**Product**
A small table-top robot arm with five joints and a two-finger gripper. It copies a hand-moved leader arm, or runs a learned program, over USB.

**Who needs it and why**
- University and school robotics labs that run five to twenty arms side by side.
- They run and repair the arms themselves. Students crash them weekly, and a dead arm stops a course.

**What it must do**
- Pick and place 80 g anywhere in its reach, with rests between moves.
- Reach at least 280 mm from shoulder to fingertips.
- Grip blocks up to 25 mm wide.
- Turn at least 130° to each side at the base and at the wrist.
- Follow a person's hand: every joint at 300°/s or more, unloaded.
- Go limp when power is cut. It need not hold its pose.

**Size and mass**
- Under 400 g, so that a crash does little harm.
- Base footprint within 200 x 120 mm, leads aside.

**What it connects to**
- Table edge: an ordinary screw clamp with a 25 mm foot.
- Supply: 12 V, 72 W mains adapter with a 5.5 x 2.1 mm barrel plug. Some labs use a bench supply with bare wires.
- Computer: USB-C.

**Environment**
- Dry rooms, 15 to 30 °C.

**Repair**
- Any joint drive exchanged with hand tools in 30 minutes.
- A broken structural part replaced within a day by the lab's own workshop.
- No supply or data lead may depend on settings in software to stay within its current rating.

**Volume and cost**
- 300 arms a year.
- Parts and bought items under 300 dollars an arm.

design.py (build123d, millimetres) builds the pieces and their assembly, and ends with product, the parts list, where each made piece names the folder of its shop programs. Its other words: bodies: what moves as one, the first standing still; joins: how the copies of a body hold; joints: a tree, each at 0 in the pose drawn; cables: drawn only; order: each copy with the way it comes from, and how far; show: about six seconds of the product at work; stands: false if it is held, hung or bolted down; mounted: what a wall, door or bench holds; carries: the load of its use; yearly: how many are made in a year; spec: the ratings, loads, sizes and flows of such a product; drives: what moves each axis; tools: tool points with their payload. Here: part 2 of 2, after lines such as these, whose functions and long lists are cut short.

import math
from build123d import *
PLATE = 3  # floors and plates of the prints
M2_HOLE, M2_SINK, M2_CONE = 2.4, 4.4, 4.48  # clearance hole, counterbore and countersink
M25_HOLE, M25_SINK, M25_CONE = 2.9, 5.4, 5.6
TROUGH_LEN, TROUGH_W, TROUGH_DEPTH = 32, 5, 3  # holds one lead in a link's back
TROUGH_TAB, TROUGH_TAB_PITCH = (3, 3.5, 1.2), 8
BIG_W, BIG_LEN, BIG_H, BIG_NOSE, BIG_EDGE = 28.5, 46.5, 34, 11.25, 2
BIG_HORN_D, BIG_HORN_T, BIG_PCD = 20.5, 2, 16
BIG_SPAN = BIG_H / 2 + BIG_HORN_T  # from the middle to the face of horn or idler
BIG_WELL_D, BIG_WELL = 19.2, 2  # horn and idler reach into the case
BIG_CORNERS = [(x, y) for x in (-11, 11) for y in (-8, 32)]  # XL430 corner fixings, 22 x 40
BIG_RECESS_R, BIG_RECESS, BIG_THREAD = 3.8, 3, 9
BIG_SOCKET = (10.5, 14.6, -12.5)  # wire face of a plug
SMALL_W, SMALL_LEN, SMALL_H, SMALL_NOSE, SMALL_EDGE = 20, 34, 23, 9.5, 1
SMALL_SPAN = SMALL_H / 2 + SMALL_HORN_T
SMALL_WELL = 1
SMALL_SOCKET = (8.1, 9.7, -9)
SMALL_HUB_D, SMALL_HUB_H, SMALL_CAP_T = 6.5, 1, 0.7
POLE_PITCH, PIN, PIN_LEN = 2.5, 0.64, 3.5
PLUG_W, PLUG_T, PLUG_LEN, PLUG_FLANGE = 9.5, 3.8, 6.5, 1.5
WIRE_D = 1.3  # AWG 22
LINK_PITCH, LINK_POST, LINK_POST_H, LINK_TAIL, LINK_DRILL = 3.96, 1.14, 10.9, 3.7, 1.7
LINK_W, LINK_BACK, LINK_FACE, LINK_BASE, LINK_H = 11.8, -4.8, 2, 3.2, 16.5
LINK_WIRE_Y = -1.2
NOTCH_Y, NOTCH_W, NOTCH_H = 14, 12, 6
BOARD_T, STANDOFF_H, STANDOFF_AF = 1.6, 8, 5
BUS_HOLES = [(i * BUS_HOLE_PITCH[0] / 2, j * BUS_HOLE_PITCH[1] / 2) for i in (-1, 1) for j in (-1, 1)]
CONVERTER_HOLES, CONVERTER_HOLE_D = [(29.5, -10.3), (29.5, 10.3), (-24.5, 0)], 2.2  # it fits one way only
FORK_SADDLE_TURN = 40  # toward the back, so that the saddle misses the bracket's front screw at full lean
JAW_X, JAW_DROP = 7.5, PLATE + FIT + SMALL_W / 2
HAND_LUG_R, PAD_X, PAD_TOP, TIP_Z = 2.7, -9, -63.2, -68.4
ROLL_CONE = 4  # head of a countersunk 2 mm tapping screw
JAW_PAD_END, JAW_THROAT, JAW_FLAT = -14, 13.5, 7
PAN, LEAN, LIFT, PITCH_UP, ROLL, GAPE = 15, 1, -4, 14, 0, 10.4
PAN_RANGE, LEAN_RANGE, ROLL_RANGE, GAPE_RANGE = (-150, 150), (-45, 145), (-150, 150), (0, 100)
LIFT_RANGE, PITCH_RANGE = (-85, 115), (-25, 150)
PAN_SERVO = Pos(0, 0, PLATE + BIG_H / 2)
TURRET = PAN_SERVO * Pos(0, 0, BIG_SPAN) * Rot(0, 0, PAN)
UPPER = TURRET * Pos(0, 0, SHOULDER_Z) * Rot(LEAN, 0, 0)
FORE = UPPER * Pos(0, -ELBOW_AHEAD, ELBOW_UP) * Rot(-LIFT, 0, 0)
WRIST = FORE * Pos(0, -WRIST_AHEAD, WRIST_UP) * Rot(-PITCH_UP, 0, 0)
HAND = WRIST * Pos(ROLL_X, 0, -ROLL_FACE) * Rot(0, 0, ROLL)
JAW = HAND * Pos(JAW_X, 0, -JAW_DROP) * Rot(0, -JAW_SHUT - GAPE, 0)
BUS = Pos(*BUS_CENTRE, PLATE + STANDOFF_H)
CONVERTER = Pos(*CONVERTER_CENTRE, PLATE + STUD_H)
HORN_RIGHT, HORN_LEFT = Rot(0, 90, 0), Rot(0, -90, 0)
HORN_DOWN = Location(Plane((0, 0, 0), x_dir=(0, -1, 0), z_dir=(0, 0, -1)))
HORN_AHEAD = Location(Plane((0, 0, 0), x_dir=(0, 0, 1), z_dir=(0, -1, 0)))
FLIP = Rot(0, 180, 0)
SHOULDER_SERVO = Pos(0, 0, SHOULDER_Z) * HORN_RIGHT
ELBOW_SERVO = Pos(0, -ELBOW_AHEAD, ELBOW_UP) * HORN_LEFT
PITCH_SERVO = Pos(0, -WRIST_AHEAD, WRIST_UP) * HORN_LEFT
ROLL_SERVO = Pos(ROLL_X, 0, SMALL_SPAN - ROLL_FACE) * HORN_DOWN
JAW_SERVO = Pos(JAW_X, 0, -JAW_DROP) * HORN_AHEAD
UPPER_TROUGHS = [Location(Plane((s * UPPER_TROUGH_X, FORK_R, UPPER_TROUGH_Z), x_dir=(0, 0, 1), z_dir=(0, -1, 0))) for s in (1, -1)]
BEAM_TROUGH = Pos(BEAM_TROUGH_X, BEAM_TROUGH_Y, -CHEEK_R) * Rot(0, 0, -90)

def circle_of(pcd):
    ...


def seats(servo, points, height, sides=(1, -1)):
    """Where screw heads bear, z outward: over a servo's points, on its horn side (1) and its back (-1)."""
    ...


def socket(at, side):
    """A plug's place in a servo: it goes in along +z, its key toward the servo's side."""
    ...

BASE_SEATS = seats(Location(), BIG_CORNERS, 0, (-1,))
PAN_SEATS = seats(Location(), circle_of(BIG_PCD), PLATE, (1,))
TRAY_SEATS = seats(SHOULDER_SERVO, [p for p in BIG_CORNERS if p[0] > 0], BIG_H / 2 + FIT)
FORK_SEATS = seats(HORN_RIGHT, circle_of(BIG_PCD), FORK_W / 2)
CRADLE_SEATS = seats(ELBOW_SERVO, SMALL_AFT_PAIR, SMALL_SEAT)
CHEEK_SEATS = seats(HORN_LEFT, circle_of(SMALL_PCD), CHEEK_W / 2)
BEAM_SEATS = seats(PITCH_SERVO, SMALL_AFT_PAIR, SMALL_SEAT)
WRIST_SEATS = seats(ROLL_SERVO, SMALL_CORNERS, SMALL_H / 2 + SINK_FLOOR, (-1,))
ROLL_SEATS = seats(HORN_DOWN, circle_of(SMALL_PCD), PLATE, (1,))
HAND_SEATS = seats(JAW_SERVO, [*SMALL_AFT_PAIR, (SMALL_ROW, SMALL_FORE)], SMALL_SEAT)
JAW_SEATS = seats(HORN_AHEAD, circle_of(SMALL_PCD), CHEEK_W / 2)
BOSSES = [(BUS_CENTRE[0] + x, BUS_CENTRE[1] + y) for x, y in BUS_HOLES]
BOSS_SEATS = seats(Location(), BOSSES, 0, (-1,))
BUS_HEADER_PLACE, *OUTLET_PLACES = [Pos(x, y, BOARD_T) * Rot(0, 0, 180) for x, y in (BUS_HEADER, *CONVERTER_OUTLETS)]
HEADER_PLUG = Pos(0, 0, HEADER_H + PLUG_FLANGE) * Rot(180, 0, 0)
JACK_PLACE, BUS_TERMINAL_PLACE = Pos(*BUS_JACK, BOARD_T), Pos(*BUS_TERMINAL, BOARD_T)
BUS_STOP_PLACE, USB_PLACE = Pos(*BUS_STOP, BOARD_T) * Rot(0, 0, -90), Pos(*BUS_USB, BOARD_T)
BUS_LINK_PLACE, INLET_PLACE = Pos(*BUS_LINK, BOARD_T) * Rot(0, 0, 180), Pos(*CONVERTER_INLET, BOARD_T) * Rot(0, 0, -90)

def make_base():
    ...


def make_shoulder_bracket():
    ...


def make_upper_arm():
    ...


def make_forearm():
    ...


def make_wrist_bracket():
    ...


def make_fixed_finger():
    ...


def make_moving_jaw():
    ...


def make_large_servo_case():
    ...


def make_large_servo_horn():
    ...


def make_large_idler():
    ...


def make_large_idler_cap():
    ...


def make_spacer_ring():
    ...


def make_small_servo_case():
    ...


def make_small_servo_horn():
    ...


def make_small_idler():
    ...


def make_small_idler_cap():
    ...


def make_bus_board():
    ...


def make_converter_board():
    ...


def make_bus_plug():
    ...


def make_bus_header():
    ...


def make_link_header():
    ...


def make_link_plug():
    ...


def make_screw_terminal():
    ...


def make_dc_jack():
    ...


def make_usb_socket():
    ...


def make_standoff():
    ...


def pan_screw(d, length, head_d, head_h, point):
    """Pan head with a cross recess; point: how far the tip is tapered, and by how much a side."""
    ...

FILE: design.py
def countersunk_screw(d, length, head_d, point, key=0):
    """key: a hexagon socket's width across flats; without one the head has a cross recess."""
    with BuildPart() as screw:
        with BuildSketch(Plane.XZ):
            Polygon((0, 0), (0, -length), (d / 2 - point[1], -length), (d / 2, point[0] - length), (d / 2, (d - head_d) / 2), (head_d / 2, 0), align=None)
        revolve(axis=Axis.Z)
        with BuildSketch():
            if key:
                RegularPolygon(key / 2, 6, major_radius=False)
            else:
                for turn in (0, 90):
                    Rectangle(0.45 * head_d, 0.11 * head_d, turn)
        extrude(amount=-0.44 * d, mode=Mode.SUBTRACT)
    return screw.part


def make_base_screw():
    return countersunk_screw(2.5, 12, M25_CONE, (0.3, 0.3), 1.5)


def make_standoff_screw():
    return countersunk_screw(2.5, 6, M25_CONE, (0.3, 0.3), 1.5)


def make_corner_screw():
    return pan_screw(2.5, 8, 5, 2.1, (0.3, 0.3))


def make_board_screw():
    return pan_screw(2.5, 5, 5, 2.1, (0.3, 0.3))


def make_pan_horn_screw():
    return countersunk_screw(2, 6, M2_CONE, (0.2, 0.2), 1.3)


def make_fork_screw():
    return pan_screw(2, 6, 4, 1.6, (0.24, 0.24))


def make_horn_screw():
    return pan_screw(2, 6, 3.8, 1.66, (1.6, 0.8))


def make_case_screw():
    return pan_screw(2, 8, 3.8, 1.66, (1.6, 0.8))


def make_roll_horn_screw():
    return countersunk_screw(2, 6, ROLL_CONE, (0.5, 0.25))  # blunt end, so that its thread fills the shallow holes of the J5 horn


def make_converter_screw():
    return pan_screw(2, 6, 3.8, 1.66, (1.6, 0.8))


def make_idler_screw():
    return pan_screw(2.6, 6, 4.9, 2.16, (2.08, 1.05))


# Places in the assembly
J1, J2, J3, J4, J5, J6 = PAN_SERVO, TURRET * SHOULDER_SERVO, UPPER * ELBOW_SERVO, FORE * PITCH_SERVO, WRIST * ROLL_SERVO, HAND * JAW_SERVO
HORN1, HORN2, HORN3, HORN4, HORN5, HORN6 = J1 * Rot(0, 0, PAN), UPPER * HORN_RIGHT, FORE * HORN_LEFT, WRIST * HORN_LEFT, HAND * Pos(0, 0, SMALL_SPAN) * HORN_DOWN, JAW * HORN_AHEAD
IDLER_SEAT = Pos(0, 0, SMALL_WELL - SMALL_H / 2 - SMALL_HUB_H - SMALL_CAP_T) * FLIP
SHELL_SEATS = seats(J1, BIG_CORNERS, BIG_H / 2 - BIG_RECESS, (1,)) + seats(J2, BIG_CORNERS[:2], BIG_H / 2 - BIG_RECESS, (1,))
SPACERS = [Pos(x, y, PLATE) * Rot(0, 0, turn) for (x, y), turn in zip(BIG_CORNERS, (180, 90, -90, 0))]
HEADERS = [CONVERTER * place for place in OUTLET_PLACES]
LINKS = [BUS * BUS_LINK_PLACE, CONVERTER * INLET_PLACE, BUS * BUS_HEADER_PLACE]
PLUGS = [
    *[servo * socket(BIG_SOCKET, side) for servo, side in ((J1, 1), (J1, -1), (J2, 1))],
    *[servo * socket(SMALL_SOCKET, side) for servo, side in ((J3, 1), (J3, -1), (J4, 1), (J5, 1), (J5, -1), (J6, 1))],
    J2 * socket(BIG_SOCKET, -1),  # blind plug, without wires; contacts at ground and data only, to hold it
    *[place * HEADER_PLUG for place in HEADERS],
]

if __name__ == "__main__":
    large_case, large_horn, small_case, small_horn = make_large_servo_case(), make_large_servo_horn(), make_small_servo_case(), make_small_servo_horn()
    small_idler, small_cap, plug, header, standoff = make_small_idler(), make_small_idler_cap(), make_bus_plug(), make_bus_header(), make_standoff()
    link_header, link_plug, terminal, converter_screw = make_link_header(), make_link_plug(), make_screw_terminal(), make_converter_screw()
    corner_screw, board_screw, pan_horn_screw, fork_screw = make_corner_screw(), make_board_screw(), make_pan_horn_screw(), make_fork_screw()
    horn_screw, case_screw, roll_horn_screw, idler_screw = make_horn_screw(), make_case_screw(), make_roll_horn_screw(), make_idler_screw()
    base_screw, standoff_screw, spacer_ring = make_base_screw(), make_standoff_screw(), make_spacer_ring()
    assembly = Compound(children=[
        Location() * make_base(),  # Base-1
        TURRET * make_shoulder_bracket(),  # Shoulder bracket-1
        UPPER * make_upper_arm(),  # Upper arm-1
        FORE * make_forearm(),  # Forearm-1
        WRIST * make_wrist_bracket(),  # Wrist bracket-1
        HAND * make_fixed_finger(),  # Fixed finger-1
        JAW * make_moving_jaw(),  # Moving jaw-1
        *[place * large_case for place in (J1, J2)],  # Large servo case
        *[place * large_horn for place in (HORN1, HORN2)],  # Large servo horn
        HORN2 * make_large_idler(),  # Large idler-1
        J2 * make_large_idler_cap(),  # Large idler cap-1
        *[place * small_case for place in (J3, J4, J5, J6)],  # Small servo case
        *[place * small_horn for place in (HORN3, HORN4, HORN5, HORN6)],  # Small servo horn
        *[place * small_idler for place in (HORN3, HORN4, HORN6)],  # Small idler
        *[place * small_cap for place in (J3, J4, J6)],  # Small idler cap
        *[place * IDLER_SEAT * idler_screw for place in (J3, J4, J6)],  # Idler screw
        *[place * spacer_ring for place in SPACERS],  # Spacer ring
        *[seat * base_screw for seat in BASE_SEATS],  # Base screw
        *[seat * corner_screw for seat in (*SHELL_SEATS, *(TURRET * s for s in TRAY_SEATS))],  # Corner screw
        *[TURRET * seat * pan_horn_screw for seat in PAN_SEATS],  # Pan horn screw
        *[UPPER * seat * fork_screw for seat in FORK_SEATS],  # Fork screw
        *[link * seat * horn_screw for link, some in ((FORE, CHEEK_SEATS), (WRIST, CHEEK_SEATS), (JAW, JAW_SEATS)) for seat in some],  # Horn screw
        *[link * seat * case_screw for link, some in ((UPPER, CRADLE_SEATS), (FORE, BEAM_SEATS), (WRIST, WRIST_SEATS), (HAND, HAND_SEATS)) for seat in some],  # Case screw
        *[HAND * seat * roll_horn_screw for seat in ROLL_SEATS],  # Roll horn screw
        *[Pos(x, y, PLATE) * standoff for x, y in BOSSES],  # Standoff
        *[seat * standoff_screw for seat in BOSS_SEATS],  # Standoff screw
        *[seat * board_screw for seat in seats(BUS, BUS_HOLES, BOARD_T, (1,))],  # Board screw
        BUS * make_bus_board(),  # Bus board-1
        BUS * JACK_PLACE * make_dc_jack(),  # DC jack-1
        *[BUS * place * terminal for place in (BUS_TERMINAL_PLACE, BUS_STOP_PLACE)],  # Screw terminal
        BUS * USB_PLACE * make_usb_socket(),  # USB socket-1
        CONVERTER * make_converter_board(),  # Converter board-1
        *[seat * converter_screw for seat in seats(CONVERTER, CONVERTER_HOLES, BOARD_T, (1,))],  # Converter screw
        *[place * header for place in HEADERS],  # Bus header
        *[place * link_header for place in LINKS],  # Link header
        *[place * plug for place in PLUGS],  # Bus plug
        *[place * link_plug for place in LINKS],  # Link plug
    ])


def point(frame, at=(0, 0, 0)):
    return [round(v, 3) for v in (frame * Pos(*at)).position]


def way(frame, toward=(0, 0, 1)):
    return [round(v, 5) for v in ((frame * Pos(*toward)).position - frame.position).normalized()]


def copies(name, first, last):
    return [f"{name}-{n}" for n in range(first, last + 1)]


def put(names, frame, toward, travel):
    return {"put": names, "from": way(frame, toward), "travel": travel}


def both_sides(name, first, count, servo):
    """Screws go in from the horn's side of a servo, then from its back."""
    return [put(copies(name, first + k * count, first + (k + 1) * count - 1), servo, (0, 0, side), 12) for k, side in enumerate((1, -1))]


def put_along(names, frame, *moves):
    return {"put": names, "path": [[round(v, 3) for v in (frame * Pos(*move)).position - frame.position] for move in moves]}


def plug_in(numbers, *moves):
    return [put_along([f"Bus plug-{n}"], PLUGS[n - 1], *moves) for n in numbers]


def small_servo(n, frame, idler=None):
    """A small servo is fitted out on the bench with idler, cap and screw."""
    steps = [{"put": [f"Small servo case-{n}", f"Small servo horn-{n}"]}]
    steps += [put([f"{piece}-{idler}"], frame, (0, 0, -1), 10) for piece in ("Small idler", "Small idler cap", "Idler screw") if idler]
    return {"group": f"servo {n + 2}", "steps": steps}


def hinge(name, on, moves, frame, axis, limits, pose):
    return {"name": name, "type": "hinge", "on": on, "moves": moves, "at": point(frame), "axis": way(frame, axis), "range": [round(end - pose, 1) for end in limits]}


def female(d, pitch, x, y, start, end):
    return {"male": False, "d": d, "pitch": pitch, "from": [x, y, start], "to": [x, y, end]}


def wire(route, lane, finish="black plastic"):
    """One wire of a lead. A station: body, frame, point, heading, and the step to the neighbouring wire."""
    return {"d": WIRE_D, "finish": finish, "through": [[body, point(frame, Vector(at) + lane * Vector(step)), way(frame, heading)] for body, frame, at, heading, step in route]}


def lead(*route):
    return [wire(route, lane) for lane in (-1, 0, 1)]


def out_of(body, plug, turn=1):
    return body, PLUGS[plug - 1], (0, 0, 0), (0, 0, -1), (0, turn * POLE_PITCH, 0)


def into(body, plug, turn=1):
    return body, PLUGS[plug - 1], (0, 0, 0), (0, 0, 1), (0, turn * POLE_PITCH, 0)


def at_link(n, heading, turn=1):
    return "base", LINKS[n - 1], (0, LINK_WIRE_Y, LINK_H), (0, 0, heading), (turn * LINK_PITCH, 0, 0)


def through_trough(body, frame, turn=1):
    """In at one end, under the tabs and out at the other."""
    end, flat, depth, step = TROUGH_LEN / 2 + 1, TROUGH_TAB_PITCH / 2 + 2, (TROUGH_DEPTH + TROUGH_TAB[2]) / 2, (0, turn * LAY, 0)
    return [(body, frame, (x, 0, z), (1, 0, slope), step) for x, z, slope in ((-end, -1.8, 0.4), (-flat, depth, 0), (flat, depth, 0), (end, -1.8, -0.4))]


FLOOR, LAY = Location(), 1.6  # wires of a lead lie this far apart
ELBOW, PITCH = UPPER * Pos(ELBOW_SERVO.position), FORE * Pos(PITCH_SERVO.position)  # on the axes of J3 and J4, in the links that carry them
PAN_LEAD = lead(
    at_link(3, 1, -1),
    ("base", FLOOR, (53, 30, 36), (0, -1, 0), (2, 0, 0)),
    ("base", FLOOR, (50, 20, 15), (-0.3, -0.4, -1), (1.3, -0.9, 0)),
    ("base", FLOOR, (30, NOTCH_Y, 1), (-1, 0, 0), (0, -LAY, 0)),
    ("base", FLOOR, (15, BIG_SOCKET[1], 1), (-1, 0, 0), (0, -2, 0)),
    ("base", PLUGS[0], (0, 0, -2), (0, 0, 1), (0, -2.4, 0)),
    into("base", 1, -1),
)
SHOULDER_LEAD = lead(
    out_of("base", 2, -1),
    ("base", PLUGS[1], (0, 0, -2), (0, 0, -1), (0, -2.4, 0)),
    ("base", FLOOR, (-15, BIG_SOCKET[1], 1), (-1, 0, 0), (0, 2, 0)),
    ("base", FLOOR, (-40, 15, 1), (-1, 0.1, 0), (0.2, 2, 0)),
    ("base", FLOOR, (-72, 24, 30), (0, 0.3, 1), (2.4, 0, 0)),
    ("turret", TURRET, (-40, 24, 12), (1, -0.7, -0.3), (-1.1, -1.1, -1.6)),
    into("turret", 3, -1),
)
LINK_LEAD = [  # crosses the channel close behind J1, under the turret's sweep, and leaves its tail to the table clamp
    at_link(1, 1),
    ("base", FLOOR, (34, 45, 35), (-1, 0.7, 0), (-2, -2.2, 0)),
    ("base", FLOOR, (2, 39, 22), (-1, 0, 0), (0, -LAY, 0)),
    ("base", FLOOR, (-21, 48, 31), (-1, 0.8, 0), (-1.2, -2.4, 0)),
    at_link(2, -1),
]
ELBOW_LEAD = lead(
    out_of("base", 11),
    ("base", FLOOR, (-80, 50, 62), (0.3, 0.3, 1), (0, LAY, -0.5)),
    ("base", FLOOR, (-46, 80, 102), (1, 0.3, 0), (-0.5, LAY, 0)),
    ("upper arm", UPPER, (4, 42, 34), (0, -1, -0.1), (LAY, 0, 0)),
    *through_trough("upper arm", UPPER * UPPER_TROUGHS[0], -1),
    ("upper arm", UPPER, (13, 16.5, 85), (1, -0.2, 0.3), (0.5, 0, -LAY)),
    ("upper arm", UPPER, (18.5, 4, 87), (-0.2, -1, 0.1), (0, -0.2, -1.8)),
    ("upper arm", ELBOW, (13.3, 9.8, -12.5), (-0.05, -0.05, 1), (0, -2.4, 0)),
    into("upper arm", 5),
)
PITCH_LEAD = lead(  # turns down behind the fence, and comes out where the forearm's cheek never passes
    out_of("upper arm", 4),
    ("upper arm", ELBOW, (12.9, 12, 4.3), (-0.1, 0.5, -0.8), (0, 2.3, 0)),
    ("upper arm", ELBOW, (12.35, 14.2, -2.8), (0, 0, -1), (0, 1.5, 0)),
    ("upper arm", ELBOW, (16.8, 14.2, -7.2), (1, 0, 0), (0, 1.5, 0)),
    ("upper arm", ELBOW, (34, 8, -4), (1, -0.8, 0.3), (1, 1.3, 0)),
    ("forearm", FORE, (48, -28, 2), (0.1, -1, 0), (1, 0, 1.4)),
    ("forearm", FORE, (42, -76, 6), (-0.5, -1, 0.3), (-0.9, 0.9, 1.3)),
    ("forearm", PITCH, (20, 11.5, 9), (-1, -0.2, -0.1), (-0.4, 2, 0)),
    into("forearm", 6),
)
ROLL_LEAD = lead(
    out_of("base", 12),
    ("base", FLOOR, (-82, 62, 66), (0.3, 0.3, 1), (0, LAY, -0.5)),
    ("base", FLOOR, (-50, 84, 110), (1, 0.1, 0), (-0.2, LAY, 0)),
    ("upper arm", UPPER, (-5, 42, 37), (0, -1, -0.3), (LAY, 0, 0)),
    *through_trough("upper arm", UPPER * UPPER_TROUGHS[1], -1),
    ("upper arm", UPPER, (10, 20, 94), (1, 0, 0.2), (0.3, 0, -LAY)),
    ("upper arm", UPPER, (32, -2, 88), (0.1, -1, -0.2), (0, 0.3, -LAY)),
    ("forearm", FORE, (20, -15, -14), (-1, -0.4, 0.1), (0.6, -1.5, -0.7)),
    *through_trough("forearm", FORE * BEAM_TROUGH),
    ("forearm", FORE, (25, -73, -12), (1, -0.6, 0.1), (1.2, 1.8, 0)),
    ("wrist", WRIST, (42, -2, -6), (0, -1, 0), (2, 0, 0)),
    ("wrist", WRIST, (22, -25, -4), (-1, -0.3, 0), (0.6, -2, 0)),
    ("wrist", WRIST, (-6.5, -17, -9), (-0.4, 0.8, -0.7), (-1.8, -0.9, 0)),
    into("wrist", 7),
)
JAW_LEAD = lead(  # turns over within the plate's notch and hangs down, so that it stays under J4 with the hand swung back
    out_of("wrist", 8),
    ("wrist", WRIST, (-5.45, 10.95, -17.5), (1, 1, 0), (POLE_PITCH, 0, 0)),
    ("wrist", WRIST, (-2.7, 13.9, -20.8), (0.1, 0.2, -1), (POLE_PITCH, 0, 0)),
    ("wrist", WRIST, (16, 44, -41), (0.2, 1, -0.3), (1.7, -0.3, 0)),
    ("hand", HAND, (1, 62, -4), (-1, 0, -0.1), (0, 2, 0)),
    ("hand", HAND, (-9, 34, -5), (0.4, -1, 0), (-2, -0.8, 0)),
    into("hand", 9),
)

PRINTS = ["Base", "Shoulder bracket", "Upper arm", "Forearm", "Wrist bracket", "Fixed finger", "Moving jaw"]
LARGE = {"bought": "bus servo Dynamixel XL430-W250, 12 V, 1.4 A, 1.5 N m, 258.5:1, 12-bit encoder", "material": "PA6-GF30", "finish": "#646462 plastic"}
SMALL = {**LARGE, "bought": "bus servo Dynamixel XL330-M288, 5 V, 1.5 A, 0.52 N m, 288.4:1, 12-bit encoder"}
IDLER = {"material": "acetal (POM)", "finish": "#6e6e6c plastic"}
STEEL = {"finish": "blackened steel"}
LARGE_HORN_THREADS = [female(2, 0.4, x, y, BIG_SPAN, BIG_H / 2 - BIG_WELL) for x, y in circle_of(BIG_PCD)]
LARGE_IDLER_THREADS = [female(2, 0.4, x, y, -BIG_SPAN, BIG_WELL - BIG_H / 2) for x, y in circle_of(BIG_PCD)]
LARGE_CASE_THREADS = [female(2.5, 0.45, x, y, s * (BIG_H / 2 - BIG_RECESS), s * (BIG_H / 2 - BIG_RECESS - BIG_THREAD)) for s in (1, -1) for x, y in BIG_CORNERS]
BUS_PARTS = ["DC jack-1", "USB socket-1", *copies("Screw terminal", 1, 2), "Link header-1", "Link header-3"]
CONVERTER_PARTS = ["Link header-2", *copies("Bus header", 1, 2)]
UP, DOWN = (0, 0, 1), (0, 0, -1)
UNPLUG = (0, 0, PLUG_FLANGE - PLUG_LEN - 0.2)

product = {
    "name": "Follower arm",
    "yearly": 300,
    "pieces": {
        **{name: {"folder": name.lower().replace(" ", "_"), "material": "PLA", "finish": "#9a9eb2 plastic"} for name in PRINTS},
        # The boards' colours are their solder masks
        "Bus board": {"folder": "bus_board", "material": "FR4", "finish": "black plastic"},
        "Converter board": {"folder": "converter_board", "material": "FR4", "finish": "blue plastic"},
        # Each servo is one closed unit with its motor, gears, encoder and board; the large one's horn and idler have metal threads set in
        "Large servo case": {**LARGE, "grams": 55, "threads": LARGE_CASE_THREADS},
        "Large servo horn": {**LARGE, "grams": 2, "threads": LARGE_HORN_THREADS},
        "Small servo case": {**SMALL, "grams": 17},
        "Small servo horn": {**SMALL, "grams": 1},
        "Large idler": {"bought": "idler HN11-I101 for XL430", **IDLER, "grams": 1.5, "threads": LARGE_IDLER_THREADS},
        "Large idler cap": {"bought": "clip-in cap for idler HN11-I101", **IDLER, "grams": 0.2},
        "Small idler": {"bought": "idler for XL330", **IDLER, "grams": 0.7},
        "Small idler cap": {"bought": "cap for the XL330 idler", **IDLER, "grams": 0.1},
        "Spacer ring": {"bought": "push-in spacer ring for the corners of the XL430", "material": "acetal (POM)", "finish": LARGE["finish"], "grams": 0.1},
        "Idler screw": {"bought": "TAPPING 2.6x6", **STEEL},
        "Base screw": {"bought": "ISO10642 M2.5x12 with locking patch", **STEEL},
        "Standoff screw": {"bought": "ISO10642 M2.5x6", **STEEL},
        "Corner screw": {"bought": "ISO7045 M2.5x8", **STEEL},
        "Pan horn screw": {"bought": "ISO10642 M2x6 with locking patch", **STEEL},
        "Fork screw": {"bought": "ISO7045 M2x6 with locking patch", **STEEL},
        "Horn screw": {"bought": "TAPPING 2x6", **STEEL},  # goes 3 deep, the most that the XL330 horn and idler take
        "Case screw": {"bought": "TAPPING 2x8", **STEEL},
        "Roll horn screw": {"bought": "countersunk tapping screw 2 x 6 for plastics, blunt end, cross recess", "material": "steel", **STEEL, "grams": 0.13, "threads": [{"male": True, "d": 2, "pitch": -0.9, "from": [0, 0, -1], "to": [0, 0, -6]}]},
        "Converter screw": {"bought": "TAPPING 2x6", **STEEL},
        "Board screw": {"bought": "ISO7045 M2.5x5"},
        "Standoff": {"bought": "hexagon standoff M2.5 x 8, female-female, 5 across flats, brass", "material": "brass", "finish": "brass", "grams": 1.2, "threads": [female(2.5, 0.45, 0, 0, end, STANDOFF_H / 2) for end in (0, STANDOFF_H)]},
        "USB socket": {"bought": "USB-C socket for boards, 16 poles, USB 2.0, four shell legs", "material": "steel", **STEEL, "grams": 1},
        "DC jack": {"bought": "DC barrel socket PJ-063AH 5.5 x 2.1, for boards, 24 V 8 A", "material": "PBT-GF30", "finish": "black plastic", "grams": 1.6},
        "Bus header": {"bought": "pin header JST B3B-EH-A, 3 poles, 2.5 mm, 3 A", "material": "PA6", "finish": "white plastic", "grams": 0.25},
        "Bus plug": {"bought": "crimp plug JST EHR-3, 3 poles, 2.5 mm, 3 A", "material": "PA6", "finish": "white plastic", "grams": 0.25},
        "Screw terminal": {"bought": "terminal block, 2 poles, pcb 3.5 mm, 1.5 mm2, 10 A", "material": "PA6", "finish": "green plastic", "grams": 1.1},
        "Link header": {"bought": "pin header JST B3P-VH, 3 poles, 3.96 mm, 10 A", "material": "PA6", "finish": "white plastic", "grams": 0.9},
        "Link plug": {"bought": "crimp plug JST VHR-3N with latch, 3 poles, 3.96 mm, 10 A", "material": "PA6", "finish": "white plastic", "grams": 1},
    },

    "bodies": {
        "base": ["Base-1"],
        "turret": ["Shoulder bracket-1", "Large servo horn-1", "Large servo case-2", "Large idler cap-1", "Bus plug-3", "Bus plug-10", *copies("Pan horn screw", 1, 4), *copies("Corner screw", 5, 10)],
        "upper arm": ["Upper arm-1", "Large servo horn-2", "Large idler-1", "Small servo case-1", "Small idler cap-1", "Idler screw-1", *copies("Bus plug", 4, 5), *copies("Fork screw", 1, 8), *copies("Case screw", 1, 4)],
        "forearm": ["Forearm-1", "Small servo horn-1", "Small idler-1", "Small servo case-2", "Small idler cap-2", "Idler screw-2", "Bus plug-6", *copies("Horn screw", 1, 8), *copies("Case screw", 5, 8)],
        "wrist": ["Wrist bracket-1", "Small servo horn-2", "Small idler-2", "Small servo case-3", *copies("Bus plug", 7, 8), *copies("Horn screw", 9, 16), *copies("Case screw", 9, 12)],
        "hand": ["Fixed finger-1", "Small servo horn-3", "Small servo case-4", "Small idler cap-3", "Idler screw-3", "Bus plug-9", *copies("Roll horn screw", 1, 4), *copies("Case screw", 13, 18)],
        "jaw": ["Moving jaw-1", "Small servo horn-4", "Small idler-3", *copies("Horn screw", 17, 24)],
    },
    "joins": [
        ["Large idler cap-1", "Large servo case-2", "snap"],
        *[[ring, "Large servo case-1", "press"] for ring in copies("Spacer ring", 1, 4)],
        # The plugs hold by their spring contacts and friction lock, and pull off by hand
        *[[f"Bus plug-{n}", f"Large servo case-{k}", "press"] for n, k in ((1, 1), (2, 1), (3, 2), (10, 2))],
        *[[f"Bus plug-{n}", f"Small servo case-{k}", "press"] for n, k in ((4, 1), (5, 1), (6, 2), (7, 3), (8, 3), (9, 4))],
        *[[f"Bus plug-{n + 10}", f"Bus header-{n}", "press"] for n in (1, 2)],
        *[[f"Link plug-{n}", f"Link header-{n}", "snap"] for n in (1, 2, 3)],
        *[[part, "Bus board-1", "solder"] for part in BUS_PARTS],
        *[[part, "Converter board-1", "solder"] for part in CONVERTER_PARTS],
    ],
    "joints": [
        hinge("pan", "base", "turret", TURRET, UP, PAN_RANGE, PAN),
        hinge("shoulder", "turret", "upper arm", UPPER, (1, 0, 0), LEAN_RANGE, LEAN),
        hinge("elbow", "upper arm", "forearm", FORE, (-1, 0, 0), LIFT_RANGE, LIFT),
        hinge("wrist pitch", "forearm", "wrist", WRIST, (-1, 0, 0), PITCH_RANGE, PITCH_UP),
        hinge("wrist roll", "wrist", "hand", HAND, UP, ROLL_RANGE, ROLL),
        hinge("grip", "hand", "jaw", JAW, (0, -1, 0), GAPE_RANGE, GAPE),
    ],
    # Peak is the servo's stall torque, speed that without load; no servo's output is limited.
    # Rated is half of stall, for picking and placing with rests between; for a load that stays on, the servos' maker advises a fifth
    "drives": [
        *[{"joint": joint, "by": [f"Large servo case-{n}", f"Large servo horn-{n}"], "rated": 0.75, "peak": 1.5, "speed": 366, "brake": False} for n, joint in enumerate(("pan", "shoulder"), 1)],
        *[{"joint": joint, "by": [f"Small servo case-{n}", f"Small servo horn-{n}"], "rated": 0.26, "peak": 0.52, "speed": 618, "brake": False} for n, joint in enumerate(("elbow", "wrist pitch", "wrist roll", "grip"), 1)],
    ],
    # 80 g is within the elbow's rating up to 170 mm out from it. Stretched level (211 mm) it asks 0.30 N m, 58% of stall: for seconds only.
    "tools": [{"on": "Fixed finger-1", "at": point(HAND, (PAD_X, 0, (PAD_TOP + TIP_Z) / 2)), "payload_kg": 0.08}],
    # 12 V rail: mains adapter, 6 A, a loose item that cuts out on a short, into the bus board's 8 A jack; the screw terminal beside it takes a bench supply instead.
    #   A diode across both shorts a reversed supply. With all six servos stalled it carries 2.8 + 2.7 = 5.5 A.
    #   Behind both inlets it all passes through the stop button, a loose item on the second screw terminal, 10 A.
    #   Servo header, of the link's type and pole order, fuse 3 A: J1 (PAN_LEAD) and through it J2 (SHOULDER_LEAD), 1.4 A each at stall, 2.8 A on plugs of 3 A.
    #   Link header, fuse 3 A: the converter (LINK_LEAD), 2.7 A for 30 W, on plugs of 10 A that fit no servo.
    # 5 V rails: the converter has two stages of 4 A, each with a fuse of 3 A and its own header.
    #   Header 1: J3 (ELBOW_LEAD) and through it J4 (PITCH_LEAD), 1.5 A each at stall, 3 A on plugs of 3 A.
    #   Header 2: J5 (ROLL_LEAD) and through it J6 (JAW_LEAD), likewise. This second feed runs in the backs of the links
    # Data: USB-C through a TVS array to the bus board's serial chip and line driver, on 3.3 V with inputs that bear 5 V; one half-duplex wire runs in every lead.
    # Each servo holds its own motor bridge, encoder, overload and heat cut-out. The arm has no brake or fan; the stop button cuts its 12 V.
    # The leads come crimped to their keyed plugs, whose poles are ground, supply and data.
    "cables": [
        *PAN_LEAD, *SHOULDER_LEAD, *ELBOW_LEAD, *PITCH_LEAD, *ROLL_LEAD, *JAW_LEAD,
        wire(LINK_LEAD, -1, "yellow plastic"), wire(LINK_LEAD, 0, "red plastic"), wire(LINK_LEAD, 1),  # data, 12 V, ground
    ],
    "order": [
        {"put": ["Base-1"]},
        # J1 takes its spacer rings on the bench. Its leads' small plugs come up through the floor's windows and go in while it is held above
        {"group": "servo 1", "steps": [{"put": ["Large servo case-1", "Large servo horn-1"]}, put(copies("Corner screw", 1, 4), J1, UP, 12), put(copies("Spacer ring", 1, 4), J1, DOWN, 10), *plug_in((1, 2), (0, 0, -20))]},
        put(["@servo 1"], FLOOR, UP, 20),
        put(copies("Base screw", 1, 4), FLOOR, DOWN, 15),
        put(["Shoulder bracket-1"], FLOOR, UP, 10),
        put(copies("Pan horn screw", 1, 4), FLOOR, UP, 15),
        {"group": "servo 2", "steps": [{"put": ["Large servo case-2", "Large servo horn-2"]}, put(copies("Corner screw", 5, 6), J2, UP, 12), put(["Large idler-1"], J2, DOWN, 10), put(["Large idler cap-1"], J2, DOWN, 10), *plug_in((3, 10), (0, 0, -20))]},
        put(["@servo 2"], FLOOR, UP, 20),
        *both_sides("Corner screw", 7, 2, J2),
        # Each fork goes on until its saddle meets the horn, and is screwed there first; the idler is then turned by its open rim until its holes line up
        put(["Upper arm-1"], UPPER * Rot(-FORK_SADDLE_TURN, 0, 0), UP, 50),
        *both_sides("Fork screw", 1, 4, J2),
        small_servo(1, J3, 1),
        put(["@servo 3"], UPPER, (0, -1, 0), 20),
        *both_sides("Case screw", 1, 2, J3),
        put(["Forearm-1"], FORE, (0, -1, 0), 30),
        *both_sides("Horn screw", 1, 4, J3),
        small_servo(2, J4, 2),
        put(["@servo 4"], FORE, (0, -1, 0), 20),
        *both_sides("Case screw", 5, 2, J4),
        small_servo(3, J5),
        {"group": "wrist", "steps": [{"put": ["Wrist bracket-1"]}, put(["@servo 5"], WRIST, DOWN, 10), put(copies("Case screw", 9, 12), WRIST, UP, 12)]},
        put(["@wrist"], WRIST, DOWN, 30),
        *both_sides("Horn screw", 9, 4, J4),
        put(["Fixed finger-1"], HAND, DOWN, 10),
        put(copies("Roll horn screw", 1, 4), HAND, DOWN, 10),
        small_servo(4, J6, 3),
        put_along(["@servo 6"], HAND, (1.15, 0, -3.85), (45, 0, 0)),
        *both_sides("Case screw", 13, 3, J6),
        put(["Moving jaw-1"], JAW, (0.2, 0, -1), 70),
        *both_sides("Horn screw", 17, 4, J6),
        put(copies("Standoff", 1, 4), FLOOR, UP, 10),
        put(copies("Standoff screw", 1, 4), FLOOR, DOWN, 10),
        {"group": "bus board", "steps": [{"put": ["Bus board-1"]}, put(BUS_PARTS, FLOOR, UP, 10)]},
        put(["@bus board"], FLOOR, UP, 10),
        put(copies("Board screw", 1, 4), FLOOR, UP, 15),
        {"group": "converter", "steps": [{"put": ["Converter board-1"]}, put(CONVERTER_PARTS, FLOOR, UP, 10)]},
        put(["@converter"], FLOOR, UP, 10),
        put(copies("Converter screw", 1, 3), FLOOR, UP, 15),
        # The other leads go in last, and can be changed with every link in place
        put(copies("Link plug", 1, 3), FLOOR, UP, 9),
        *plug_in((9, 11, 12), (0, 0, -20)),
        *plug_in((4, 5, 6, 7, 8), UNPLUG, (12, 0, 0)),
    ],
    "show": [
        {"move": {"pan": -55, "shoulder": 8, "elbow": 10, "wrist pitch": -11, "grip": 55}, "seconds": 1},
        {"move": {"shoulder": 20, "elbow": 4, "wrist pitch": 7}, "seconds": 0.7},
        {"move": {"grip": 16}, "seconds": 0.5},
        {"move": {"pan": -15, "shoulder": -15, "elbow": 30, "wrist pitch": -20}, "seconds": 0.9},
        {"move": {"pan": 30, "shoulder": 30, "elbow": 50, "wrist pitch": -20, "wrist roll": -90}, "seconds": 1.1},
        {"move": {"shoulder": 42, "elbow": 42, "wrist pitch": -9}, "seconds": 0.7},
        {"move": {"grip": 55}, "seconds": 0.4},
        {"move": {"pan": 10, "shoulder": 5, "elbow": 30, "wrist pitch": 50, "wrist roll": -30}, "seconds": 0.8},
        {"move": {"pan": 0, "shoulder": 0, "elbow": 0, "wrist pitch": 0, "wrist roll": 0, "grip": 0}, "seconds": 0.7},
    ],
    "carries": [{"on": ["Fixed finger-1"], "newtons": 0.8}],
    "stands": False,
    "mounted": ["Base-1"],  # a loose table clamp bears on the channel's tail
    "spec": {
        "grams": 350, "volts": 12, "watts": 72,
        "loads": [  # the grip at stall, on both pads
            {"on": "Fixed finger-1", "newtons": 9, "way": way(HAND, (-1, 0, 0)), "at": point(HAND, (PAD_X, 0, PAD_TOP))},
            {"on": "Moving jaw-1", "newtons": 9, "way": way(JAW, (1, 0, 0)), "at": point(JAW, (JAW_PAD_END, 0, PAD_TOP + JAW_DROP))},
        ],
    },
}
